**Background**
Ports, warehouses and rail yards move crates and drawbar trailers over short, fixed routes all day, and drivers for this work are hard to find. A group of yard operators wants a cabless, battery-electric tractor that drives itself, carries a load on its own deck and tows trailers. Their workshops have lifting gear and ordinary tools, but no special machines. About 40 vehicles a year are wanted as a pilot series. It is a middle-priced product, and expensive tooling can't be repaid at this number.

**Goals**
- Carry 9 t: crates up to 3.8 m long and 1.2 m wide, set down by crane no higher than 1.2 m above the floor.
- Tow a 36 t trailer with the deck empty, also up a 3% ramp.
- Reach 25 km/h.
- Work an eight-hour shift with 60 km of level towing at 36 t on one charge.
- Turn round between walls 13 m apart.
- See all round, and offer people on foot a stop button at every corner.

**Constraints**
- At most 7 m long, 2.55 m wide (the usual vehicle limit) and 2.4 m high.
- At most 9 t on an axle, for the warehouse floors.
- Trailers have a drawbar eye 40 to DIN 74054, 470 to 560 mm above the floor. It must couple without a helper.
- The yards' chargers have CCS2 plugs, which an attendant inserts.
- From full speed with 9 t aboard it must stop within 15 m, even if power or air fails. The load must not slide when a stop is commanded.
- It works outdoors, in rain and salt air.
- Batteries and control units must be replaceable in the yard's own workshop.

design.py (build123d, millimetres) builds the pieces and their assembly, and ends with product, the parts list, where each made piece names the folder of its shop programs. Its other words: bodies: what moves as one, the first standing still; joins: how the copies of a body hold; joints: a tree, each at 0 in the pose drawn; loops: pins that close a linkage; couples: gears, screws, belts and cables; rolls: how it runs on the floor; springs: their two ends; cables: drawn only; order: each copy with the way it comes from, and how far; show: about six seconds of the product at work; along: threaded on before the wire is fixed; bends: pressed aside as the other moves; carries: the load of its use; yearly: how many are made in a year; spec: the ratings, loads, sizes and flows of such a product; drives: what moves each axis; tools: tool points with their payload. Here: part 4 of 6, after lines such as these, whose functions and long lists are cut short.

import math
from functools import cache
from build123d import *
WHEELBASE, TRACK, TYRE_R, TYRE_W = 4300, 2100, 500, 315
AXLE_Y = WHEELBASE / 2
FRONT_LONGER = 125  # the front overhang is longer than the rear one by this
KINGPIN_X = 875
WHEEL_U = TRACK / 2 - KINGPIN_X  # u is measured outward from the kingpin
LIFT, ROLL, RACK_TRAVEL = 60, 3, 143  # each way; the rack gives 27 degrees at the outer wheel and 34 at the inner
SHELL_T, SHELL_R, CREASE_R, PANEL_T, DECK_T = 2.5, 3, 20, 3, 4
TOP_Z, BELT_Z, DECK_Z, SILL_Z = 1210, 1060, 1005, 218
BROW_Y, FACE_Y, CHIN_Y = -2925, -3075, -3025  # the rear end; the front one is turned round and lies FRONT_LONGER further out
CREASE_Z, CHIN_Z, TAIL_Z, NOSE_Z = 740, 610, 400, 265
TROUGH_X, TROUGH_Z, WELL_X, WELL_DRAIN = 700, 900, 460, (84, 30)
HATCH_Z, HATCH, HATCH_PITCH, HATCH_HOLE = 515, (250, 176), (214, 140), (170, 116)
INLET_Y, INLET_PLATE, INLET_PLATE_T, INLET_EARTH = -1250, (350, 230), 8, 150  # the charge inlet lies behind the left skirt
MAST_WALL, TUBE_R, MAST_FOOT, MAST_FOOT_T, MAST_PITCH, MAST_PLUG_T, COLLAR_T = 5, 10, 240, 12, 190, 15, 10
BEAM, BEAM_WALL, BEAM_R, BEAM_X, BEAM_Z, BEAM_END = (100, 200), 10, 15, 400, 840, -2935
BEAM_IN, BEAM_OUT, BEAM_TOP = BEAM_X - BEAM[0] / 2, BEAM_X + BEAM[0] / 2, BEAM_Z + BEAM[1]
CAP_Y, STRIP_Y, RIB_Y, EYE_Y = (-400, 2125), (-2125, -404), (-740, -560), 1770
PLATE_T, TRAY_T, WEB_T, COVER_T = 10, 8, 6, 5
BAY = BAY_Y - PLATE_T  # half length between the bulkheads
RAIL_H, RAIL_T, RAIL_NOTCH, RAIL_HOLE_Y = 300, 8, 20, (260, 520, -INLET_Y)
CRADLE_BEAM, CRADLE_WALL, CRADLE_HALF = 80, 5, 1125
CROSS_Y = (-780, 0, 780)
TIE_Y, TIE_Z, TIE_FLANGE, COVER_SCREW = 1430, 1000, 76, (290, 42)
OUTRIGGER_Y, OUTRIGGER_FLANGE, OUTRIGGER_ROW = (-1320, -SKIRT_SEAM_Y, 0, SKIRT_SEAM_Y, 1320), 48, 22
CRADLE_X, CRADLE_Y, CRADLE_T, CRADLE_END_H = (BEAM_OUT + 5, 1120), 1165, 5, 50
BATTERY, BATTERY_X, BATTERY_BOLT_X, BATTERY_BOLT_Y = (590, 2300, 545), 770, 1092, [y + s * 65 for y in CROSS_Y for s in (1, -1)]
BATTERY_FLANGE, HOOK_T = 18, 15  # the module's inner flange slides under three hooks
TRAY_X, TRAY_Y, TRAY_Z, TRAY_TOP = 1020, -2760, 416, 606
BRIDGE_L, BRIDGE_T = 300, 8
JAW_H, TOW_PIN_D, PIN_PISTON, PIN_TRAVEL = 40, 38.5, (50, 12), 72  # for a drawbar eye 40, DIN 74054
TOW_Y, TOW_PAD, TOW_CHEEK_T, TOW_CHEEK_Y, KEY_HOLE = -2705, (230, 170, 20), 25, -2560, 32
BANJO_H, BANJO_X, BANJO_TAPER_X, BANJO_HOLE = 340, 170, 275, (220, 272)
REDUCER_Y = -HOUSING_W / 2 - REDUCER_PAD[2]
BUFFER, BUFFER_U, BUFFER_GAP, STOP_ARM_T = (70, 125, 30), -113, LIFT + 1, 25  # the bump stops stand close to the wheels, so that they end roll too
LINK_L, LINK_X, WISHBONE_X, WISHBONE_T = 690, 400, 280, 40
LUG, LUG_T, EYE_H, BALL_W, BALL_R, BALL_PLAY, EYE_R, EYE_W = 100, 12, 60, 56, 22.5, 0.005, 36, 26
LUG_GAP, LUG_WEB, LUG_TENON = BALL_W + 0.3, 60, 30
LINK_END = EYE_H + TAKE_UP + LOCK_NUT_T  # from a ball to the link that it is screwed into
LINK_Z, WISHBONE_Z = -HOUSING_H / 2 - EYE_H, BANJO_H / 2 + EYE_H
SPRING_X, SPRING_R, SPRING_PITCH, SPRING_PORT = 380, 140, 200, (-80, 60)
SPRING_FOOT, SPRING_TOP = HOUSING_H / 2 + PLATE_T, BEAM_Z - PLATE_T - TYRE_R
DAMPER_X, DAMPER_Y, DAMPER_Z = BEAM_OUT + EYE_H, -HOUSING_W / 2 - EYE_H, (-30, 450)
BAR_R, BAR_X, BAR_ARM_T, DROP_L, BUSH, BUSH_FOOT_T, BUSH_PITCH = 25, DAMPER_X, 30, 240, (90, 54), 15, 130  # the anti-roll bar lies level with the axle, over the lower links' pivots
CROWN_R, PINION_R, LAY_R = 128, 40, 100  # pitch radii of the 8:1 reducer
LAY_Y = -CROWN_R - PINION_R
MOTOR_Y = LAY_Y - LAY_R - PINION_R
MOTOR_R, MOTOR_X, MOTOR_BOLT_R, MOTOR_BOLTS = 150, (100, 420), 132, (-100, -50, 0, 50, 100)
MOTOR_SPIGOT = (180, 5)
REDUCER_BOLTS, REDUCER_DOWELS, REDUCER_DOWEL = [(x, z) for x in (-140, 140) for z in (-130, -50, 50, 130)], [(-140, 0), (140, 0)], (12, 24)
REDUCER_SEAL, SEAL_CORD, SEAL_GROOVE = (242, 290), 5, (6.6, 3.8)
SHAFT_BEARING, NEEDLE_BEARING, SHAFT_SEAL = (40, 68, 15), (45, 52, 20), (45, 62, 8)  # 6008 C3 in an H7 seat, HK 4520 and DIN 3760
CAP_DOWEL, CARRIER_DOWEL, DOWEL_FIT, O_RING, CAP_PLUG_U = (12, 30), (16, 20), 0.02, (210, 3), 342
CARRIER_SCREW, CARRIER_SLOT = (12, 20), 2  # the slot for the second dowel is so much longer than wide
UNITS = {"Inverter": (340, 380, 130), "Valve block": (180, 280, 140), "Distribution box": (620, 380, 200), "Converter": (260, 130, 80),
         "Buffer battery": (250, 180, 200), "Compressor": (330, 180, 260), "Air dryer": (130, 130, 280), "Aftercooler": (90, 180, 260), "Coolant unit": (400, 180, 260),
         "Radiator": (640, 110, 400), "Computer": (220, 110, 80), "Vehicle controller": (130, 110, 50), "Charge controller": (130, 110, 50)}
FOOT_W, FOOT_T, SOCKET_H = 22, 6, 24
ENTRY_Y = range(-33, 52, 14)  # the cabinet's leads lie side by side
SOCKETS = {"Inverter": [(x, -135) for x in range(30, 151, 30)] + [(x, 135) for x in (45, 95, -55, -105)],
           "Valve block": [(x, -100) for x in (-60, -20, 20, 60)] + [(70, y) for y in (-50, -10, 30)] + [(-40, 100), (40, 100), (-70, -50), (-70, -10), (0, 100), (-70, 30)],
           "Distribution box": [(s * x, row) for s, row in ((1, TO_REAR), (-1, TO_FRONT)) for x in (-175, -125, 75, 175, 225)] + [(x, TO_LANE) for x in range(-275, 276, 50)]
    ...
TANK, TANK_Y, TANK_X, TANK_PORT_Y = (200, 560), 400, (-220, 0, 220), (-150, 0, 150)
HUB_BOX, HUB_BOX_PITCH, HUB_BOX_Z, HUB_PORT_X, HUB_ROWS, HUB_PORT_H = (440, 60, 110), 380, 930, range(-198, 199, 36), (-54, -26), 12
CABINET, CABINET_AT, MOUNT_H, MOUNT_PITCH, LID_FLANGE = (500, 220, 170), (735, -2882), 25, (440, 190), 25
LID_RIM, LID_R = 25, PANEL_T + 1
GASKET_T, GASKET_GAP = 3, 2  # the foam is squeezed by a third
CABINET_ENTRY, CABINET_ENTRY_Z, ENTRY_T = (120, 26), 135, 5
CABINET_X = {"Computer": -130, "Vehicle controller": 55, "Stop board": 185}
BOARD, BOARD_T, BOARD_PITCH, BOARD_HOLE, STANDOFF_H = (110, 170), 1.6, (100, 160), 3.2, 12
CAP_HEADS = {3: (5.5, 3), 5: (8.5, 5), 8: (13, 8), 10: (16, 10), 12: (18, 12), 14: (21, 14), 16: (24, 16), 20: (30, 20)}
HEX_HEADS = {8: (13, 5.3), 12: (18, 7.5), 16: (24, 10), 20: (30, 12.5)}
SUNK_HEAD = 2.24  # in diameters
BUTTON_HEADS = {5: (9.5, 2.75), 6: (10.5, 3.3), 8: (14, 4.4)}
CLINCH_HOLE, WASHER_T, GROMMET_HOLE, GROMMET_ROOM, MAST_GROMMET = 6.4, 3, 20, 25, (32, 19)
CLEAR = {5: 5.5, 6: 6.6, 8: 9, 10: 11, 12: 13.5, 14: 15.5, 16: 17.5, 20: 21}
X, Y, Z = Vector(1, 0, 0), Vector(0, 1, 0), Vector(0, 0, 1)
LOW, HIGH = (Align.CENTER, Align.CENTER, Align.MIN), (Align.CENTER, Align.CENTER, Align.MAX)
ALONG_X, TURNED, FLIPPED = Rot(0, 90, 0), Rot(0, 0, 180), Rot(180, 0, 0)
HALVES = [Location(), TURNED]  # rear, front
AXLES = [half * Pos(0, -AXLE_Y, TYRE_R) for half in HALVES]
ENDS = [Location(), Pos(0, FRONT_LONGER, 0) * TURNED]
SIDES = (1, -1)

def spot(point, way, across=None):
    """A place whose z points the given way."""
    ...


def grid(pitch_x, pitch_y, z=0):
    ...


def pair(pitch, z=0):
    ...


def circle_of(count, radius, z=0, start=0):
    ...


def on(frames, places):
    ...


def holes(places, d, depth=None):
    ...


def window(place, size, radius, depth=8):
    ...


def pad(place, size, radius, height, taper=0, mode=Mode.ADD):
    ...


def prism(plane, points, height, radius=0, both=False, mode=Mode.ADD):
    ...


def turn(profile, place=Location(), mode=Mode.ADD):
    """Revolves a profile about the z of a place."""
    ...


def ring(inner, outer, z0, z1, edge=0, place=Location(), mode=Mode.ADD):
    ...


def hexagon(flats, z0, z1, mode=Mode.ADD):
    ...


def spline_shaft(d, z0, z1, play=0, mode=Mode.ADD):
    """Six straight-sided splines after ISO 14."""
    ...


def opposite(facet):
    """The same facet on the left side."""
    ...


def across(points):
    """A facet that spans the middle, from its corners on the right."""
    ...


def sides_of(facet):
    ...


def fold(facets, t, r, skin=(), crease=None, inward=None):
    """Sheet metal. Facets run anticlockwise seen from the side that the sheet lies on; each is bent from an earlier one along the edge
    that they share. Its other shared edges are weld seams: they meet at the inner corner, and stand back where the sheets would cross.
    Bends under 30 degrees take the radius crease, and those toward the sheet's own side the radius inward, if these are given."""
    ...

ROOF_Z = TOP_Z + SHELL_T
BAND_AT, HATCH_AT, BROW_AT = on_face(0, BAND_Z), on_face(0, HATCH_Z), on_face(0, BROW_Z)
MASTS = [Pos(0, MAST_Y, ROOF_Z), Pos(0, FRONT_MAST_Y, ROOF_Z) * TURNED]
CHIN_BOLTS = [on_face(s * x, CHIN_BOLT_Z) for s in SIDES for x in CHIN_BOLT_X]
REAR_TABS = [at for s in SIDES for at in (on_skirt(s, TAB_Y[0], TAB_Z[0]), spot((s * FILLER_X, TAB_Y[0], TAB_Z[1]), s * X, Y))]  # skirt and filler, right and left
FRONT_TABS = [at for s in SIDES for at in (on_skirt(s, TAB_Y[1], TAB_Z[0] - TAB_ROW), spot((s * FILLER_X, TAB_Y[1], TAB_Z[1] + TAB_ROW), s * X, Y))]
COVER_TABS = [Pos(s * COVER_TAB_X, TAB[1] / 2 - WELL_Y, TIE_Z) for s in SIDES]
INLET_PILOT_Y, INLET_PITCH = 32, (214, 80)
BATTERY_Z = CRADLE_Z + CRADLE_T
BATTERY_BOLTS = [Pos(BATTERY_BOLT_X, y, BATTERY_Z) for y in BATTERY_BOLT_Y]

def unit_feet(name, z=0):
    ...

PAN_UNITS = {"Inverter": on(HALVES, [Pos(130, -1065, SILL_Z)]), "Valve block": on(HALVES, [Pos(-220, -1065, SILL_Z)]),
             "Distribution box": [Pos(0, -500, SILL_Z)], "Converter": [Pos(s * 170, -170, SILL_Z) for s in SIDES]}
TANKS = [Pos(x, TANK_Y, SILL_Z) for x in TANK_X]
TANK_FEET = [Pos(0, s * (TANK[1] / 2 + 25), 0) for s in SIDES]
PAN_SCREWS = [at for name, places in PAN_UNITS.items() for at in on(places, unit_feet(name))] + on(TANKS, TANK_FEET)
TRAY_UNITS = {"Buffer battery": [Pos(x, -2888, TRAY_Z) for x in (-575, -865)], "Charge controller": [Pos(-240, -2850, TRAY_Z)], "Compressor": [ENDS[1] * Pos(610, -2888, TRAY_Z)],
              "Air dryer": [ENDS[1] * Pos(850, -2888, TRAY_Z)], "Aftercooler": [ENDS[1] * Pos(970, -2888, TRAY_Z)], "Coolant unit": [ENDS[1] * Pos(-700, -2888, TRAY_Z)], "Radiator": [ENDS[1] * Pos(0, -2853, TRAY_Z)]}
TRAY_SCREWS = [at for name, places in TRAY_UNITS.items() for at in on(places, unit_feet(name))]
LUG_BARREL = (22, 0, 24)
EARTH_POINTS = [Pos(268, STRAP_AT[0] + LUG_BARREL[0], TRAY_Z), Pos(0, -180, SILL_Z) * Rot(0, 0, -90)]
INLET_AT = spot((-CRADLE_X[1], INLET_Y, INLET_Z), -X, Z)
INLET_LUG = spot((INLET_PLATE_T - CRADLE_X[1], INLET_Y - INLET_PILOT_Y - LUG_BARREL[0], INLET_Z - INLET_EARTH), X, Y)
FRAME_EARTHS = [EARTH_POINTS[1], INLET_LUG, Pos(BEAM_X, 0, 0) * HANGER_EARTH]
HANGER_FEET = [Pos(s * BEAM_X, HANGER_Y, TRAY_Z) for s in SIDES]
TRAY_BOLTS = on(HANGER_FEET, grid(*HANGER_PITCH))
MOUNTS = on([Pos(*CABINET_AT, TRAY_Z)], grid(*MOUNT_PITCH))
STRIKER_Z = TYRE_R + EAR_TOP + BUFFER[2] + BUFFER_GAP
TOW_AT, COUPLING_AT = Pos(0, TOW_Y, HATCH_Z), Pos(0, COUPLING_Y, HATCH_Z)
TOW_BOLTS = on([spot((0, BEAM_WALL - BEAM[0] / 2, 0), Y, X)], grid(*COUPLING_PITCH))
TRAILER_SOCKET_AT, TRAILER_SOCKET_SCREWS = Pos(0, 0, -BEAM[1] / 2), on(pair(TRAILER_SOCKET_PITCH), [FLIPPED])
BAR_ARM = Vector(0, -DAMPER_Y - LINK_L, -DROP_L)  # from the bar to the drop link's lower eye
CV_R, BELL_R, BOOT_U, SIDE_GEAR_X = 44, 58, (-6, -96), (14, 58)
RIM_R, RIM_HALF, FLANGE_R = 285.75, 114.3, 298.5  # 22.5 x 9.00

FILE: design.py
@cache
def make_tyre():
    """Its side walls and shoulders are drawn as bands of cones"""
    half, blocks, grooves = TYRE_W / 2, 44, (-84, -28, 28, 84)
    outside = [(RIM_R, RIM_HALF - 26), (RIM_R, RIM_HALF), (FLANGE_R + 0.5, RIM_HALF), (FLANGE_R + 0.5, half - 16), (322, half - 8), (322, half - 12), (372, half - 3), (446, half - 3), (446, half),
               (484, half - 14), (495, half - 27), (TYRE_R, half - 42)]
    inside = [(TYRE_R - 32, half - 28), (RIM_R + 60, half - 28), (RIM_R + 20, RIM_HALF - 26)]
    with BuildPart() as part:
        with BuildSketch(Plane.XZ):
            for side, mode in ((outside, Mode.ADD), (inside + [(0, RIM_HALF - 26)], Mode.SUBTRACT)):
                Polygon(*[(r, WHEEL_U + s * v) for s in SIDES for r, v in side[::s]], align=None, mode=mode)
            with Locations(*[(TYRE_R, WHEEL_U + v) for v in grooves]):
                Rectangle(26, 10, mode=Mode.SUBTRACT)
        revolve(axis=Axis.Z)
        with BuildPart(mode=Mode.PRIVATE) as notch:  # between the shoulder blocks
            prism(Plane.XZ, [(TYRE_R + 5, grooves[-1]), (TYRE_R - 11, grooves[-1]), (TYRE_R - 13, half - 32), (TYRE_R - 44, half - 4), (TYRE_R + 5, half)], 5.5, both=True)
        with Locations(*on([Pos(0, 0, WHEEL_U), Pos(0, 0, WHEEL_U) * Rot(180, 0, 180 / blocks)], circle_of(blocks, 0))):
            add(notch.part, mode=Mode.SUBTRACT)
    return part.part


# ================================================================ drive unit, in the axle's frame (bought)
CASE_HALF, CASE_WALL, CASE_FLANGE_T = 85, 8, 15
MOTOR_SCREWS = [spot((CASE_HALF, MOTOR_Y - MOTOR_BOLT_R * math.cos(math.radians(a)), MOTOR_BOLT_R * math.sin(math.radians(a))), -X) for a in MOTOR_BOLTS]
MOTOR_SOCKETS = [(x, MOTOR_Y - 75, MOTOR_R + 25) for x in range(160, 311, 30)]


def case_outline(wall):
    face = REDUCER_Y
    return [(face + wall, 142 - wall), (LAY_Y - 30, LAY_R + 14 - wall), (MOTOR_Y - 25, 66 - wall), (MOTOR_Y - 62 + wall, 26 - wall / 2),
            (MOTOR_Y - 62 + wall, wall / 2 - 26), (MOTOR_Y - 25, wall - 66), (LAY_Y - 30, wall - LAY_R - 14), (face + wall, wall - 142)]


@cache
def make_reducer_case():
    face = REDUCER_Y
    with BuildPart() as part:
        prism(Plane.YZ, case_outline(0), CASE_HALF, both=True)
        pad(spot((0, face, 0), -Y, X), (2 * BANJO_X - 10, BANJO_H - 30), 25, CASE_FLANGE_T)
        ring(0, MOTOR_R, CASE_HALF, MOTOR_X[0], 2, Pos(0, MOTOR_Y, 0) * ALONG_X)
        for x in (-70, -25, 25):  # ribs
            prism(Plane.YZ.offset(x), [(min(y, face - CASE_FLANGE_T), z) for y, z in case_outline(-10)], 8)
        prism(Plane.YZ, case_outline(CASE_WALL), CASE_HALF - 15, both=True, mode=Mode.SUBTRACT)
        for s in SIDES:  # bearing arms of the differential
            prism(Plane.YZ.offset(s * CASE_HALF), [(face, 100), (30, 56), (56, 25), (56, -25), (30, -56), (face, -100)], -s * 15)
        holes([ALONG_X], 80.1, CASE_HALF)
        holes([Pos(0, LAY_Y, 0) * ALONG_X], 40.1, CASE_HALF - 4)
        ring(0, 22.55, 4 - CASE_HALF, MOTOR_X[0], place=Pos(0, MOTOR_Y, 0) * ALONG_X, mode=Mode.SUBTRACT)
        holes([spot((x, face, z), Y) for x, z in REDUCER_BOLTS], CLEAR[12], CASE_FLANGE_T)
        with BuildSketch(Plane(spot((0, face, 0), -Y, X))):  # one dowel's hole is round, the other a slot
            with Locations(REDUCER_DOWELS[0]):
                Circle(REDUCER_DOWEL[0] / 2 + DOWEL_FIT)
            with Locations(REDUCER_DOWELS[1]):
                SlotCenterToCenter(2, REDUCER_DOWEL[0] + 2 * DOWEL_FIT)
        extrude(amount=CASE_FLANGE_T, mode=Mode.SUBTRACT)
        with BuildSketch(Plane(spot((0, face, 0), -Y, X))):
            for s, mode in zip(SIDES, (Mode.ADD, Mode.SUBTRACT)):
                RectangleRounded(*(size + s * SEAL_GROOVE[0] for size in REDUCER_SEAL), 30 + s * SEAL_GROOVE[0] / 2, mode=mode)
        extrude(amount=SEAL_GROOVE[1], mode=Mode.SUBTRACT)
        ring(0, MOTOR_SPIGOT[0] / 2, MOTOR_X[0] - MOTOR_SPIGOT[1] - 0.5, MOTOR_X[0], place=Pos(0, MOTOR_Y, 0) * ALONG_X, mode=Mode.SUBTRACT)
        holes(on(MOTOR_SCREWS, [Pos(0, 0, CASE_HALF - MOTOR_X[0])]), CLEAR[12], MOTOR_X[0] - CASE_HALF)
    return part.part


@cache
def make_differential():
    """Crown wheel and cage; the reducer's teeth are drawn as pitch cylinders"""
    inner = CASE_HALF - 15.3
    with BuildPart() as part:
        turn([(21, -CASE_HALF), (40, -CASE_HALF), (40, -inner), (60, -inner), (60, -60), (CROWN_R - 0.2, -60, 2), (CROWN_R - 0.2, -15, 2), (60, -15), (60, inner), (40, inner), (40, CASE_HALF), (21, CASE_HALF),
              (21, SIDE_GEAR_X[1] + 0.2), (45.05, SIDE_GEAR_X[1] + 0.2), (45.05, SIDE_GEAR_X[0] - 0.2), (21, SIDE_GEAR_X[0] - 0.2), (21, 0.2 - SIDE_GEAR_X[0]), (45.05, 0.2 - SIDE_GEAR_X[0]),
              (45.05, -SIDE_GEAR_X[1] - 0.2), (21, -SIDE_GEAR_X[1] - 0.2)])
    return part.part


@cache
def make_side_gear():
    with BuildPart() as part:
        ring(0, 45, SIDE_GEAR_X[0] - KINGPIN_X, SIDE_GEAR_X[1] - KINGPIN_X, 2)
        spline_shaft(SHAFT_BEARING[0], SIDE_GEAR_X[0] - KINGPIN_X, SIDE_GEAR_X[1] - KINGPIN_X, 0.03, Mode.SUBTRACT)
    return part.part


@cache
def make_layshaft():
    end = CASE_HALF - 4.2
    with BuildPart() as part:
        turn([(0, -end), (20, -end), (20, -66), (PINION_R - 0.2, -66, 2), (PINION_R - 0.2, -10), (24, -10), (24, 25), (LAY_R - 0.2, 25, 2), (LAY_R - 0.2, 62, 2), (20, 62), (20, end), (0, end)])
    return part.part


@cache
def make_input_pinion():
    end = CASE_HALF - 4.2
    with BuildPart() as part:
        turn([(0, -end), (22.5, -end), (22.5, 22), (PINION_R - 0.2, 22, 2), (PINION_R - 0.2, CASE_HALF - 15.2, 2), (22.5, CASE_HALF - 15.2), (22.5, MOTOR_X[0] - 1), (0, MOTOR_X[0] - 1)])
        spline_shaft(32, MOTOR_X[0] - 42, MOTOR_X[0], 0.03, Mode.SUBTRACT)
    return part.part

@cache
def make_motor_housing():
    """Water jacket, end shields with their bearings, resolver cap and terminal box."""
    x0, x1 = MOTOR_X
    axis = Pos(0, MOTOR_Y, 0) * ALONG_X
    with BuildPart() as part:
        turn([(22.55, x0), (MOTOR_R, x0, 2), (MOTOR_R, x0 + 30), (MOTOR_R - 10, x0 + 30), (MOTOR_R - 10, x1 - 50), (MOTOR_R, x1 - 50), (MOTOR_R, x1 - 20, 6), (60, x1 - 20), (60, x1, 4), (0, x1), (0, x1 - 8),
              (22.55, x1 - 8), (22.55, x1 - 45), (120, x1 - 45), (120, x0 + 25), (22.55, x0 + 25)], axis)
        turn([(40, x0), (40, x0 - MOTOR_SPIGOT[1]), (MOTOR_SPIGOT[0] / 2 - 0.015, x0 - MOTOR_SPIGOT[1], 1), (MOTOR_SPIGOT[0] / 2 - 0.015, x0)], axis)  # centres it on the reducer
        for x in range(x0 + 70, x1 - 60, 50):
            ring(MOTOR_R - 12, MOTOR_R - 2, x, x + 8, place=axis)
        pad(Pos(235, MOTOR_Y, MOTOR_R - 25), (200, 110), 12, 75)
        with Locations(*[spot(p, Y) for p in MOTOR_SOCKETS]):
            Cylinder(12, SOCKET_H, align=LOW)
        holes(on(MOTOR_SCREWS, [Pos(0, 0, CASE_HALF - x0)]), 12, 24)
    return part.part


@cache
def make_motor_stator():
    x0, x1 = MOTOR_X
    with BuildPart() as part:
        turn([(81, x0 + 60), (86, x0 + 60), (86, x0 + 32, 6), (112, x0 + 32, 6), (112, x0 + 60), (120, x0 + 60), (120, x1 - 80), (112, x1 - 80), (112, x1 - 52, 6), (86, x1 - 52, 6), (86, x1 - 80), (81, x1 - 80)])
    return part.part


@cache
def make_motor_rotor():
    x0, x1 = MOTOR_X
    with BuildPart() as part:
        turn([(0, x0), (22.5, x0), (22.5, x0 + 25.2), (30, x0 + 25.2), (30, x0 + 60), (80, x0 + 60, 2), (80, x1 - 80, 2), (30, x1 - 80), (30, x1 - 45.2), (22.5, x1 - 45.2), (22.5, x1 - 10), (0, x1 - 10)])
        spline_shaft(32, x0 - 40, x0)
    return part.part


# ================================================================ supply, air and control
def unit(name, ribs=0):
    """A cased unit on a foot plate, with its keyed sockets on top."""
    length, width, high = UNITS[name]
    pad(Location(), (length, width + 2 * FOOT_W + 4), 8, FOOT_T)
    pad(Location(), (length, width), 14, high)
    holes(unit_feet(name), CLEAR[5 if name in CABINET_X else 8], FOOT_T)
    if SOCKETS[name]:
        with Locations(*[(x, y, high) for x, y in SOCKETS[name]]):
            Cylinder(12, SOCKET_H, align=LOW)
    if ribs:
        with Locations((0, 0, high)):
            with GridLocations(length / (ribs + 1), 0, ribs, 1):
                Box(6, width / 3, 10, align=LOW)


@cache
def make_inverter():
    with BuildPart() as part:
        unit("Inverter", 7)
    return part.part


@cache
def make_valve_block():
    with BuildPart() as part:
        unit("Valve block", 3)
    return part.part


@cache
def make_distribution_box():
    with BuildPart() as part:
        unit("Distribution box")
    return part.part


@cache
def make_converter():
    with BuildPart() as part:
        unit("Converter")
    return part.part


@cache
def make_buffer_battery():
    with BuildPart() as part:
        unit("Buffer battery")
    return part.part


@cache
def make_compressor():
    with BuildPart() as part:
        unit("Compressor", 1)
    return part.part


@cache
def make_air_dryer():
    with BuildPart() as part:
        unit("Air dryer")
    return part.part


@cache
def make_aftercooler():
    with BuildPart() as part:
        unit("Aftercooler")
    return part.part


@cache
def make_coolant_unit():
    with BuildPart() as part:
        unit("Coolant unit")
    return part.part


@cache
def make_charge_controller():
    with BuildPart() as part:
        unit("Charge controller")
    return part.part


DUCT_SCREWS = [spot((s * UNITS["Radiator"][0] / 2, -25, z), s * X) for s in SIDES for z in (60, 340)]
DUCT_LEAD = spot((UNITS["Radiator"][0] / 2 + SHELL_T, -102, HATCH_Z - TRAY_Z), X)
RADIATOR_SOCKETS = [(x, UNITS["Radiator"][1] / 2, 370) for x in (-250, -150, 0)]


@cache
def make_radiator():
    length, width, high = UNITS["Radiator"]
    with BuildPart() as part:
        unit("Radiator")
        for s in SIDES:  # two fans in their shroud
            fan = spot((s * 150, width / 2, 190), Y)
            ring(45, 135, -35, 0, place=fan, mode=Mode.SUBTRACT)
            with Locations(*on([fan], circle_of(5, 88, -18))):
                Box(92, 46, 3, rotation=(25, 0, 0))
            for r in range(53, 130, 11):  # finger guard
                ring(r, r + 3, -3, 0, place=fan)
            with Locations(*on([fan], circle_of(4, 90, -1.5, 45))):
                Box(96, 5, 3)
        with Locations(*[spot(p, Y) for p in RADIATOR_SOCKETS]):
            Cylinder(12, SOCKET_H, align=LOW)
        holes(DUCT_SCREWS, 5, 10)
    return part.part


@cache
def make_radiator_duct():
    """Closes the room between grille and core, so that the fans draw only outside air; its origin is the radiator's."""
    half, top, gap = UNITS["Radiator"][0] / 2, UNITS["Radiator"][2] + SHELL_R, 3
    origin = (ENDS[1].inverse() * TRAY_UNITS["Radiator"][0]).position
    face, chin, wall = (y + gap - origin.Y for y in (FACE_Y, CHIN_Y, CHIN_Y + TRAY_T))
    side = [(face, top), (face, CREASE_Z - origin.Z), (chin, CHIN_Z - origin.Z), (wall, CHIN_Z - origin.Z), (wall, 14), (wall + 12, 1), (-10, 1), (-10, top)]
    right = [(half, *p) for p in side]
    with BuildPart() as part:
        fold([across([right[0], right[-1]]), right, opposite(right)], SHELL_T, SHELL_R)
        holes(DUCT_SCREWS, CLEAR[5], 4)
        holes([DUCT_LEAD], GROMMET_HOLE, 4)
    return part.part


@cache
def make_air_tank():
    r, half = TANK[0] / 2, TANK[1] / 2
    axis = Pos(0, 0, r + 16) * Rot(90, 0, 0)
    with BuildPart() as part:
        pad(Location(), (60, TANK[1] + 80), 8, FOOT_T)
        with Locations(*[(0, s * (half - 100), 0) for s in SIDES]):
            Box(60, 30, 30, align=LOW)
        for wall, mode in ((0, Mode.ADD), (3, Mode.SUBTRACT)):
            turn([(0, wall - half), (r - wall, wall - half, 45 - wall), (r - wall, half - wall, 45 - wall), (0, half - wall)], axis, mode)
        with Locations(*[(0, y, 2 * r + 14) for y in TANK_PORT_Y]):
            Cylinder(12, SOCKET_H, align=LOW)
        holes(TANK_FEET, CLEAR[8], FOOT_T)
    return part.part


BATTERY_SOCKETS = [(BATTERY_X - BATTERY[0] / 2 - SOCKET_H, y, 460) for y in (-130, -190, -250)]
LOOP_SOCKET, DISCONNECT_AT = (spot((BATTERY_X + BATTERY[0] / 2, y, z), X, Y) for y, z in ((0, 740), (300, 650)))


@cache
def make_battery_module():
    """In the right bay's place; the left one is turned round."""
    wide, long, high = BATTERY
    with BuildPart() as part:
        pad(Pos(BATTERY_X, 0, BATTERY_Z), (wide, long), 25, high - 10)
        pad(Pos(BATTERY_X + 22 - BATTERY_FLANGE / 2, 0, BATTERY_Z), (wide + 44 + BATTERY_FLANGE, long), 25, PLATE_T)
        with Locations(*[(BATTERY_X, y, BATTERY_Z + high - 10) for y in range(-1000, 1001, 400)]):  # lid ribs
            Box(wide - 80, 240, 10, align=LOW)
        with Locations(*[(BATTERY_X + wide / 2, s * 550, BATTERY_Z + 80) for s in SIDES]):  # fork pockets
            Box(900, 200, 70, mode=Mode.SUBTRACT)
        with Locations(*[spot(p, X) for p in BATTERY_SOCKETS]):
            Cylinder(18, SOCKET_H, align=LOW)
        with Locations(LOOP_SOCKET):
            Cylinder(8, SOCKET_H, align=LOW)
        holes(BATTERY_BOLTS, CLEAR[12], PLATE_T)
    return part.part


@cache
def make_service_disconnect():
    """Its lever draws the plug that parts the module's cells in the middle."""
    with BuildPart() as part:
        pad(Location(), (120, 90), 10, 24)
        pad(Pos(0, 0, 24), (90, 16), 4, 22)
        window(spot((0, 0, 31), Y, X), (66, 12), 4, 10)
    return part.part


HUB_BOX_SCREWS = on([spot((0, -PLATE_T, 0), Y, X)], pair(HUB_BOX_PITCH))


@cache
def make_sensor_hub():
    wide, deep, high = HUB_BOX
    with BuildPart() as part:
        pad(Pos(0, -PLATE_T - deep / 2, -high / 2), (wide, deep), 6, high)
        with Locations(*[(x, y, high / 2) for x in HUB_PORT_X for y in HUB_ROWS]):
            Cylinder(8, HUB_PORT_H, align=LOW)
        holes(HUB_BOX_SCREWS, 8, 16)
    return part.part


CABINET_FLOOR = Pos(*CABINET_AT, TRAY_Z + MOUNT_H + PANEL_T)
CABINET_SCREWS = [at for name in ("Computer", "Vehicle controller") for at in on([Pos(CABINET_X[name], 0, 0)], unit_feet(name))]
BOARD_POSTS = on([Pos(CABINET_X["Stop board"], 0, 0)], grid(*BOARD_PITCH))
ENTRY_AT = spot((-CABINET[0] / 2 - PANEL_T, 0, CABINET_ENTRY_Z), -X, Y)
LID_HALF = (CABINET[0] / 2 + LID_FLANGE + 6, CABINET[1] / 2 + PANEL_T + 5)
LID_SCREWS = grid(CABINET[0] + LID_FLANGE + 12, CABINET[1] - 60)


@cache
def make_cabinet():
    x, y, high = CABINET[0] / 2, CABINET[1] / 2, CABINET[2]
    floor = [(x, -y, 0), (-x, -y, 0), (-x, y, 0), (x, y, 0)]
    rim = [(*p[:2], high) for p in floor]
    flanges = [[rim[k], rim[k - 1], *[(p[0] + math.copysign(LID_FLANGE + 6, p[0]), *p[1:]) for p in (rim[k - 1], rim[k])]] for k in (0, 2)]
    with BuildPart() as part:
        fold([floor] + [[floor[k], floor[k - 1], rim[k - 1], rim[k]] for k in range(4)] + flanges, PANEL_T, PANEL_T)
        window(ENTRY_AT, CABINET_ENTRY, 8)
        holes(grid(*MOUNT_PITCH), CLEAR[8], 5)
        holes(CABINET_SCREWS + on([Pos(0, 0, high)], LID_SCREWS), CLINCH_HOLE, 5)
        holes(BOARD_POSTS, 3, 5)
    return part.part


@cache
def make_cabinet_lid():
    """Its long edges are folded down outside the gasket, so that it presses evenly between the screws."""
    x, y = LID_HALF[0], LID_HALF[1] - PANEL_T + LID_R
    top = [(x, y, 0), (-x, y, 0), (-x, -y, 0), (x, -y, 0)]
    rims = [[b, a, (*a[:2], -LID_RIM), (*b[:2], -LID_RIM)] for a, b in sides_of(top)[::2]]
    with BuildPart() as part:
        fold([top, *rims], PANEL_T, LID_R)
        holes(LID_SCREWS, CLEAR[5], 5)
    return part.part


@cache
def make_lid_gasket():
    with BuildPart() as part:
        pad(Location(), (2 * LID_HALF[0], 2 * (LID_HALF[1] - PANEL_T)), 4, -GASKET_T)
        window(Location(), (CABINET[0] - 6, CABINET[1] - 10), 6)
        holes(LID_SCREWS, 11)
    return part.part


@cache
def make_cable_entry():
    """Rubber plate that grips each lead."""
    with BuildPart() as part:
        pad(Location(), (CABINET_ENTRY[0] + 30, CABINET_ENTRY[1] + 30), 10, ENTRY_T)
        holes([Pos(y, 0, 0) for y in ENTRY_Y], 7.2)
    return part.part


@cache
def make_rubber_mount():
    with BuildPart() as part:
        ring(0, 15, 0, MOUNT_H, 1)
        Cylinder(4, 10, align=HIGH)
        holes([Pos(0, 0, MOUNT_H)], 8, 12)
    return part.part


@cache
def make_computer():
    with BuildPart() as part:
        unit("Computer")
    return part.part


@cache
def make_vehicle_controller():
    with BuildPart() as part:
        unit("Vehicle controller")
    return part.part


@cache
def make_stop_board():
    with BuildPart() as part:
        Box(*BOARD, BOARD_T, align=LOW)
        holes(grid(*BOARD_PITCH), BOARD_HOLE)
    return part.part


@cache
def make_standoff():
    with BuildPart() as part:
        hexagon(5.5, 0, STANDOFF_H)
        Cylinder(1.5, 5, align=HIGH)
        holes([Pos(0, 0, STANDOFF_H)], 3, 7)
    return part.part


@cache
def make_grommet(hole_d, bore):
    """Pushed in by its cone; the origin lies on the sheet's outer face."""
    hole, lip = hole_d / 2, hole_d / 2 + 2
    with BuildPart() as part:
        turn([(bore / 2, 2), (lip, 2, 1), (lip, 0), (hole, 0), (hole, -SHELL_T), (lip - 1, -SHELL_T), (hole - 1, -SHELL_T - 3), (bore / 2, -SHELL_T - 3)])
    return part.part


@cache
def make_cable_lug():
    with BuildPart() as part:
        pad(Pos(10, 0, 0), (40, 18), 8, 2)
        ring(0, 7, 0, LUG_BARREL[2], place=Pos(*LUG_BARREL[:2]))
        Hole(4.2)
    return part.part


# ================================================================ standard fasteners
@cache
def make_washer(bore, outside, thick):
    with BuildPart() as part:
        ring(bore / 2, outside / 2, 0, thick)
    return part.part


@cache
def make_dowel(d, length):
    with BuildPart() as part:
        ring(0, d / 2, 0, length, d / 10)
    return part.part


@cache
def make_spring_pin(d, length):
    with BuildPart() as part:
        ring(d / 2 - 2.5, d / 2, 0, length, 1)
        with Locations((d / 2, 0, 0)):
            Box(d, 1, 2 * length, mode=Mode.SUBTRACT)
    return part.part


@cache
def make_clinch_nut():
    with BuildPart() as part:
        turn([(2.5, -0.9), (CLINCH_HOLE / 2, -0.9), (CLINCH_HOLE / 2, 0), (4.35, 0), (4.35, 2), (2.5, 2)])
    return part.part


@cache
def make_screw(standard, d, length):
    """Without the chamfers of its tip and head"""
    with BuildPart() as part:
        Cylinder(d / 2, length, align=HIGH)
        if standard == "ISO4017":
            hexagon(HEX_HEADS[d][0], 0, HEX_HEADS[d][1])
        elif standard == "ISO4762":
            head, high = CAP_HEADS[d]
            Cylinder(head / 2, high, align=LOW)
            hexagon(0.82 * d, 0.45 * high, high, Mode.SUBTRACT)
        elif standard == "ISO7380":
            head, high = BUTTON_HEADS[d]
            turn([(0, 0), (head / 2, 0), (head / 2, 0.3 * high), (0.27 * head, high), (0, high)])
            hexagon(0.6 * d, 0.4 * high, high, Mode.SUBTRACT)
        else:
            turn([(0, 0), (SUNK_HEAD * d / 2, 0), (d / 2, -0.62 * d), (0, -0.62 * d)])
            hexagon(0.62 * d, -0.44 * d, 0, Mode.SUBTRACT)
    return part.part


PIVOT_BOLT = (20, 130, 52)  # ISO 4014: diameter, length and thread; the plain shank bears in both lugs


@cache
def make_pivot_bolt():
    d, length, threaded = PIVOT_BOLT
    with BuildPart() as part:
        turn([(0, 0), (d / 2 - 0.05, 0), (d / 2 - 0.05, threaded - length - 3), (d / 2, threaded - length - 3), (d / 2, -length, 1.5), (0, -length)])
        hexagon(HEX_HEADS[d][0], 0, HEX_HEADS[d][1])
    return part.part


@cache
def make_nut(d, flats, high, collar=0):
    with BuildPart() as part:
        hexagon(flats, 0, high)
        if collar:
            turn([(0, high), (0.47 * flats, high), (0.4 * flats, high + collar), (0, high + collar)])
        Hole(d / 2)
    return part.part


# ================================================================ where each copy goes, in the order of assembly
PLACES, BODIES, JOINS, ORDER, JOINTS, LOOPS, COUPLES, DRIVES, SPRINGS, BENDS = {}, {"frame": []}, [], [], [], [], [], [], [], []
OPEN = [ORDER]  # the step lists being filled: the product's, then those of groups built aside
SCREWS = {"Deck screw": ("ISO7380", 6, 12), "Foot screw": ("ISO7380", 5, 12), "Hatch screw": ("ISO7380", 8, 25), "Small screw": ("ISO7380", 5, 10), "Lamp screw": ("ISO7380", 5, 16), "Unit screw": ("ISO4762", 8, 16),
          "Lidar screw": ("ISO4762", 8, 20), "Sensor screw": ("ISO4762", 8, 12), "Head screw": ("ISO10642", 8, 25), "Board screw": ("ISO4762", 3, 6),
          "Cap screw": ("ISO10642", 10, 35), "Carrier screw": ("ISO10642", *CARRIER_SCREW), "Coupling screw": ("ISO4762", 20, 55), "Buffer screw": ("ISO4762", 10, 20), "Flange screw": ("ISO4762", 12, 35), "Kingpin screw": ("ISO4762", 12, 40), "Short screw": ("ISO4762", 12, 25),
          "Reducer screw": ("ISO4762", 12, 30), "Chin bolt": ("ISO4017", 12, 25), "Battery bolt": ("ISO4017", 12, 30), "Caliper bolt": ("ISO4762", 20, 50), "Rack bolt": ("ISO4017", 16, 35),
          "Spindle screw": ("ISO4762", 12, 50), "Disc screw": ("ISO4762", 14, 35), "Fork screw": ("ISO4762", 16, 50), "Frame bolt": ("ISO4017", 12, 25),
          "Ball bolt": ("ISO4762", 20, 90), "Bush bolt": ("ISO4017", 16, 45), "Apex bolt": ("ISO4017", 16, 30)}
# Socket screws are class 12.9, hexagon bolts 10.9. All that have no lock nut go in with anaerobic locker, which also seals them against oil
FAR, BAY_MOUTH = 2500, (800, -2890)  # half width and y of the way up into the rear shell


def xyz(v):
    return [round(c, 3) + 0 for c in v]


def way_of(place, v=Z):
    return (place * Pos(v)).position - place.position


def point_of(place, *p):
    return (place * Pos(*p)).position


def within(frame, *points):
    return [point_of(frame, *p) for p in points]


def copies(name, places, body="frame"):
    """Adds copies of a piece to a body, and gives their names."""
    known = PLACES.setdefault(name, [])
    names = [f"{name}-{len(known) + k + 1}" for k in range(len(places))]
    known += places
    BODIES.setdefault(body, []).extend(names)
    return names


def step(names, way=None, travel=FAR, then=None, aside=()):
    """then: the way that it comes from before its last move; aside: moves between the two."""
    route = {"path": [xyz(way * travel), *map(xyz, aside), xyz(then * FAR)]} if then else {"from": xyz(way), "travel": travel} if way else {}
    OPEN[-1].append({"put": list(names), **route})
    return names


def fit(name, places, way=Z, travel=FAR, body="frame", then=None):
    """Puts copies in, each from a way given in its own frame."""
    names, steps = copies(name, places, body), {}
    for copy, place in zip(names, places):
        steps.setdefault(tuple(xyz(way_of(place, way))), []).append(copy)
    for direction, together in steps.items():
        step(together, Vector(direction), travel, then)
    return names


def screw(name, places, body="frame"):
    return fit(name, places, Z, SCREWS[name][2] + 15, body)


def join(kind, names, *others):
    """Joins each copy to its match in each other list; a shorter list is shared out evenly."""
    for other in others:
        count = max(len(names), len(other))
        JOINS.extend([names[k * len(names) // count], other[k * len(other) // count], kind] for k in range(count))
    return names


def begin_group():
    OPEN.append([])


def end_group(name, way, travel=FAR, then=None):
    steps = OPEN.pop()
    OPEN[-1].append({"group": name, "steps": steps})
    step(["@" + name], way, travel, then)


def joint(name, kind, base, moves, at, axis, **more):
    JOINTS.append({"name": name, "type": kind, "on": base, "moves": moves, "at": xyz(at), "axis": xyz(axis), **more})


def couple(drive, driver, ratio, follows, follower):
    """A stage of a bought gear set."""
    COUPLES.append({"follows": follows, "drive": drive, "ratio": ratio, "between": [follower, driver], "unit": True})


def eye(frame, point, axis, toward):
    """A ball joint: z along its bolt, x as given."""
    return frame * spot(point, axis, toward)


def pivots(axle):
    """The ball joints of one axle, with x pointing away from the face that their lugs stand on."""
    each = lambda x, y, z, axis, toward: [eye(axle, (s * x, y, z), Vector(s * axis.X, axis.Y, axis.Z), Vector(s * toward.X, toward.Y, toward.Z)) for s in SIDES]
    return {"wishbone": each(WISHBONE_X, LINK_L, WISHBONE_Z, Z, -Y), "link": each(LINK_X, LINK_L, LINK_Z, X, -Y), "damper": each(DAMPER_X, DAMPER_Y, DAMPER_Z[1], -Y, X),
            "link foot": each(LINK_X, 0, LINK_Z, X, -Z), "damper foot": each(DAMPER_X, DAMPER_Y, DAMPER_Z[0], X, -Y),
            "drop": each(BAR_X, -DAMPER_Y, 0, X, Y), "drop foot": each(BAR_X, -DAMPER_Y, -DROP_L, X, Y), "bush": each(BAR_X, LINK_L, 0, X, -Y), "bar": each(BAR_X, LINK_L, 0, X, BAR_ARM)}


def lugs(eyes, body="frame"):
    """Each pair is welded on its web, and drilled and reamed in line, before it goes on."""
    names = []
    for at in eyes:
        begin_group()
        web = step(copies("Lug web", [at], body))
        names += join("weld", fit("Lug", on([at], [Pos(0, 0, LUG_GAP / 2), Pos(0, 0, -LUG_GAP / 2 - LUG_T)]), X, 40, body), web)
        end_group(f"clevis {len(PLACES['Lug web'])}", way_of(at, X), 40)
    return names


def bolt_up(eyes, body="frame", aside=None):
    """aside: the way round what lies over upright bolts."""
    heads = on(eyes, [Pos(0, 0, LUG_GAP / 2 + LUG_T)])
    if aside:
        step(copies("Pivot bolt", heads, body), Z, PIVOT_BOLT[1] + 5, Z, [aside])
    else:
        fit("Pivot bolt", heads, Z, PIVOT_BOLT[1] + 5, body)
    fit("Pivot nut", on(eyes, [Pos(0, 0, -LUG_GAP / 2 - LUG_T) * FLIPPED]), Z, 52, body)


def lock_nut(name, ball, toward, link, end=LINK_END):
    fit(name, [spot(ball + toward * end, -toward)], Z, 60, link)


def rod_end(joint_at, toward, link, holder, left_hand=False):
    """Screws a rod end into its link, against a lock nut; the ball belongs to the body that clamps it."""
    place = spot(joint_at.position, way_of(joint_at), toward)
    nut, name = ("LH lock nut", "LH rod end") if left_hand else ("Lock nut", "Rod end")
    lock_nut(nut, joint_at.position, toward, link)
    step(copies(name, [place], link) + copies(f"{name} ball", [place], holder), -toward, 80)


def deck_webs(name, places):
    webs = fit(name, places)
    join("weld", fit("Tie flange", places), webs)
    return webs


def build_frame():
    """One MAG weldment. The threads for panels, shells and trays are drilled in it from templates, and then it is painted."""
    middle = FRONT_LONGER / 2
    beams = step(copies("Deck beam", [Pos(s * BEAM_X, middle, BEAM_Z + BEAM[1] / 2) for s in SIDES]))
    flanges = lambda z: fit("Rail flange", on(HALVES, [Pos(BEAM_X, 0, z)]), -Z)
    heads = join("weld", flanges(BEAM_Z - RAIL_T / 2), beams)
    rails = join("weld", fit("Rail", HALVES, -Z), heads)
    feet = join("weld", flanges(BEAM_Z - RAIL_H + RAIL_T / 2), rails)
    stiffeners = join("weld", fit("Rail stiffener", on(HALVES, [Pos(0, s * (CROSS_Y[0] + PLATE_T / 2), 0) for s in SIDES]), -X, 120), rails, feet)
    crosses = deck_webs("Cross member", [Pos(0, CROSS_Y[0], 0), Pos(0, -WEB_T, 0), TURNED * Pos(0, CROSS_Y[0], 0)])
    join("weld", stiffeners, [crosses[k] for k in (0, 2, 2, 0)])
    link_bars = fit("Link bar", on(HALVES, [Pos(0, CRADLE_BEAM / 2 - BAY, TYRE_R + WISHBONE_Z)]), -Y)
    bulkheads = join("weld", fit("Bulkhead", on(HALVES, [Pos(0, -BAY, 0)]), -Z), link_bars)
    gussets = fit("Link gusset", on(HALVES, [Pos(s * LINK_X, -BAY, 0) for s in SIDES]), -Z)
    join("weld", gussets, bulkheads, feet + feet[::-1])
    cradle_beams = fit("Cradle beam", [Pos(0, y, SILL_Z + CRADLE_BEAM / 2) for y in (CRADLE_BEAM / 2 - BAY, *CROSS_Y, BAY - CRADLE_BEAM / 2)], -Z)
    join("weld", cradle_beams[1:4], crosses)
    join("weld", cradle_beams[::4], bulkheads, gussets)
    join("weld", fit("Belly pan", [Location()], -Z), cradle_beams)
    for half, under_it in zip(HALVES, (cradle_beams[1:4], cradle_beams[3:0:-1])):
        join("weld", fit("Battery hook", [half * Pos(0, y, 0) for y in CROSS_Y], X), under_it)
        cradle = join("weld", fit("Battery cradle", [half], X), under_it)
        join("weld", fit("Cradle end", [half * Pos(sum(CRADLE_X) / 2, s * (CRADLE_Y + CRADLE_T / 2), BATTERY_Z + CRADLE_END_H / 2) for s in SIDES], X), cradle)
    stations = on(HALVES, [Pos(0, y, 0) for y in OUTRIGGER_Y])
    outriggers = join("weld", fit("Outrigger", stations, X), beams)
    join("weld", fit("Outrigger flange", stations), outriggers)
    join("weld", fit("Panel tab", REAR_TABS), bulkheads[:1])
    for at, over in zip(FRONT_TABS, (True, False, False, True)):
        join("weld", step(copies("Front tab", [at * Pos(0, 0, -WEB_T) * FLIPPED if over else at]), way_of(at)), bulkheads[1:])
    ties = deck_webs("Deck tie", on(HALVES, [Pos(0, -TIE_Y, 0)]) + [TURNED * Pos(0, -WEB_T, 0)])
    end_plates = fit("Beam end plate", ENDS, -Y)
    legs = fit("Bridge leg", on(MASTS, pair(2 * BEAM_X, -ROOF_Z)))
    join("weld", legs, beams + beams[::-1])
    bridges = join("weld", fit("Mast bridge", on(MASTS, [Pos(0, 0, -ROOF_Z)])), legs)
    join("weld", fit("Weld nut", on(on(MASTS, [Pos(0, 0, -SHELL_T - BRIDGE_T) * FLIPPED]), grid(MAST_PITCH, MAST_PITCH)), Z, 30), bridges)
    for beam, rail, foot in zip(beams, rails, feet):
        join("weld", [beam], crosses, bulkheads, ties, end_plates)
        join("weld", [rail], bulkheads, link_bars)
        join("weld", [foot], bulkheads)
    caps = join("weld", fit("Beam cap", [Pos(s * BEAM_X, sum(CAP_Y) / 2, BEAM_TOP) * half for s, half in zip(SIDES, HALVES)]), beams)
    join("weld", fit("Lashing eye", [Pos(s * (BEAM_OUT + 0.5 + DECK_T), EYE_Y, BEAM_TOP) * half for s, half in zip(SIDES, HALVES)], X), caps)
    join("weld", fit("Lashing rib", [Pos(s * BEAM_OUT, y, TROUGH_Z + 12) * half for s, half in zip(SIDES, HALVES) for y in RIB_Y], X), beams)
    for end, half, axle, near, bulkhead in zip(ENDS, HALVES, AXLES, (beams, beams[::-1]), bulkheads):
        hangers = join("weld", fit("Tray hanger", on([end], pair(2 * BEAM_X)), -Z), near)
        join("weld", fit("Hanger foot", on([end], HANGER_FEET), -Z), hangers)
        seats = join("weld", fit("Spring seat", on([axle], on(HALVES, [Pos(SPRING_X, 0, SPRING_TOP)])), -Z), near)
        arm = join("weld", fit("Stop arm", [half * Pos(0, -AXLE_Y, 0)]), near, seats)
        join("weld", fit("Striker", on([half * Pos(0, -AXLE_Y, STRIKER_Z)], pair(2 * (KINGPIN_X + BUFFER_U))), -Z), arm)
        join("weld", fit("Panel tab", on([half], COVER_TABS)), arm)
        eyes = pivots(axle)
        join("weld", lugs(eyes["wishbone"] + eyes["link"]), [bulkhead])
        join("weld", lugs(eyes["damper"]), near)
    join("weld", fit("Inlet plate", [INLET_AT]), bulkheads[:1])
    cheeks = join("weld", fit("Tow cheek", pair(2 * BEAM_OUT + TOW_CHEEK_T), -Z), beams)
    tow_beam = join("weld", fit("Tow beam", [TOW_AT], -Z), cheeks)
    join("weld", fit("Tow pad", [TOW_AT * spot((0, -BEAM[0] / 2, 0), -Y, X)]), tow_beam)
    join("glue", fit("Load strip", [Pos(s * BEAM_X, sum(STRIP_Y) / 2, BEAM_TOP) for s in SIDES]), beams)
    join("glue", fit("Cap strip", [Pos(s * BEAM_X, sum(CAP_Y) / 2, BEAM_TOP + DECK_T) for s in SIDES]), caps)


def build_equipment():
    for name, places in PAN_UNITS.items():
        fit(name, places, Z, FAR)
    fit("Air tank", TANKS)
    screw("Unit screw", on(PAN_SCREWS, [Pos(0, 0, FOOT_T)]))
    past_outrigger = {"then": Z, "aside": [Y * 180]}
    for at in FRAME_EARTHS:
        for name, lift in (("Cable lug", 0), ("Sensor screw", 2)):
            step(copies(name, [at * Pos(0, 0, lift)]), way_of(at), 100, **(past_outrigger if at is INLET_LUG else {}))
    step(copies("Charge inlet", [INLET_AT * Pos(0, 0, -INLET_PLATE_T)]), X, 200, **past_outrigger)
    screw("Lidar screw", on([INLET_AT], grid(*INLET_PITCH)))
    fit("Sensor hub", on(ENDS, [Pos(0, BEAM_END, HUB_BOX_Z)]))
    screw("Lidar screw", on(on(ENDS, [Pos(0, BEAM_END + PLATE_T, HUB_BOX_Z)]), HUB_BOX_SCREWS))
    for half in HALVES:
        step(copies("Battery module", [half]) + copies("Service disconnect", [half * DISCONNECT_AT]), way_of(half, X))
    for half in HALVES:
        fit("Battery bolt", on(on([half], BATTERY_BOLTS), [Pos(0, 0, PLATE_T)]), Z, 45, then=way_of(half, X))
    fit("Battery nut", on(on(HALVES, BATTERY_BOLTS), [Pos(0, 0, -CRADLE_T) * FLIPPED]), Z, 40)

def build_coupling():
    unit_parts = step(copies("Coupling", [COUPLING_AT]) + copies("Coupling pin", [COUPLING_AT], "coupling pin"), -Y)
    fit("Coupling screw", on([TOW_AT], TOW_BOLTS), Z, 170)
    fit("Trailer socket", [TOW_AT * TRAILER_SOCKET_AT], -Z)
    screw("Unit screw", on(on([TOW_AT * TRAILER_SOCKET_AT], TRAILER_SOCKET_SCREWS), [Pos(0, 0, FOOT_T)]))
    joint("coupling", "slide", "frame", "coupling pin", COUPLING_AT.position, Z, range=[0, PIN_TRAVEL])
    DRIVES.append({"joint": "coupling", "by": unit_parts, "rated": 600, "peak": 750, "speed": 100})  # the piston's ring at 8.5 and 10 bar


def build_cabinet():
    fit("Rubber mount", MOUNTS)
    begin_group()
    cabinet = step(copies("Cabinet", [CABINET_FLOOR]))
    join("press", fit("Clinch nut", on(on([CABINET_FLOOR], CABINET_SCREWS + on([Pos(0, 0, CABINET[2])], LID_SCREWS)), [Pos(0, 0, -PANEL_T) * FLIPPED]), Z, 20), cabinet)
    end_group("cabinet", Z)
    screw("Sensor screw", on([CABINET_FLOOR], grid(*MOUNT_PITCH)))
    join("glue", fit("Cable entry", [CABINET_FLOOR * ENTRY_AT], Z, 40), cabinet)
    for name in ("Computer", "Vehicle controller"):
        fit(name, [CABINET_FLOOR * Pos(CABINET_X[name], 0, 0)])
    screw("Foot screw", on(on([CABINET_FLOOR], CABINET_SCREWS), [Pos(0, 0, FOOT_T)]))
    posts = on([CABINET_FLOOR], BOARD_POSTS)
    fit("Standoff", posts)
    fit("Stop board", [CABINET_FLOOR * Pos(CABINET_X["Stop board"], 0, STANDOFF_H)])
    screw("Board screw", on(posts, [Pos(0, 0, STANDOFF_H + BOARD_T)]))
    lid = CABINET_FLOOR * Pos(0, 0, CABINET[2] + GASKET_GAP)
    fit("Lid spacer", on([lid * Pos(0, 0, -GASKET_GAP)], LID_SCREWS))
    begin_group()
    join("glue", step(copies("Cabinet lid", [lid])), fit("Lid gasket", [lid], -Z, 40))
    end_group("cabinet lid", Z)
    screw("Foot screw", on([lid * Pos(0, 0, PANEL_T)], LID_SCREWS))


def build_tray(name, end):
    """A tray is fitted out aside and raised into its shell."""
    rear = name == "Rear"
    here = lambda places: [at for at in places if (at.position.Y < 0) == rear]
    begin_group()
    plate = step(copies(f"{name} tray", [Location()]))
    wall = join("weld", fit(f"{name} tray wall", [Location()]), plate)
    join("weld", fit("Weld nut", on(on([end], CHIN_BOLTS), [Pos(0, 0, -SHELL_T - TRAY_T) * FLIPPED]), Z, 30), wall)
    if not rear:
        fit("Radar", [end * HATCH_AT * Pos(0, 0, -SHELL_T - TRAY_T)], -Z, 300)
    for unit_name, places in TRAY_UNITS.items():
        if here(places):
            fit(unit_name, places)
    screw("Unit screw", on(here(TRAY_SCREWS), [Pos(0, 0, FOOT_T)]))
    if rear:
        fit("Cable lug", EARTH_POINTS[:1])
        screw("Sensor screw", on(EARTH_POINTS[:1], [Pos(0, 0, 2)]))
        build_cabinet()
        end_group("rear tray", -Z)
    else:
        radiator = TRAY_UNITS["Radiator"]
        fit("Radiator duct", radiator)
        screw("Small screw", on(on(radiator, DUCT_SCREWS), [Pos(0, 0, SHELL_T)]))
        fit("Grommet", on(radiator, [DUCT_LEAD]), Z, 20)
        end_group("front tray", way_of(end, Y), 55, -Z)
    screw("Frame bolt", on(on([end], TRAY_BOLTS), [Pos(0, 0, -TRAY_T) * FLIPPED]))


def knuckles(axle):
    return [axle * Pos(KINGPIN_X, 0, 0), axle * Pos(-KINGPIN_X, 0, 0) * Rot(0, 180, 0)]


SWING = round(math.degrees(math.asin(LIFT / LINK_L)), 1)  # of the links, when the axle rises or falls by LIFT
CORNERS = [["rear right", "rear left"], ["front left", "front right"]]  # in each axle's own order
AXLE_RATED, AXLE_PEAK, WHEEL_SPEED = 5600, 11200, 810  # 250 and 500 N m through 24:1 at 94%, for both wheels; 135 rpm
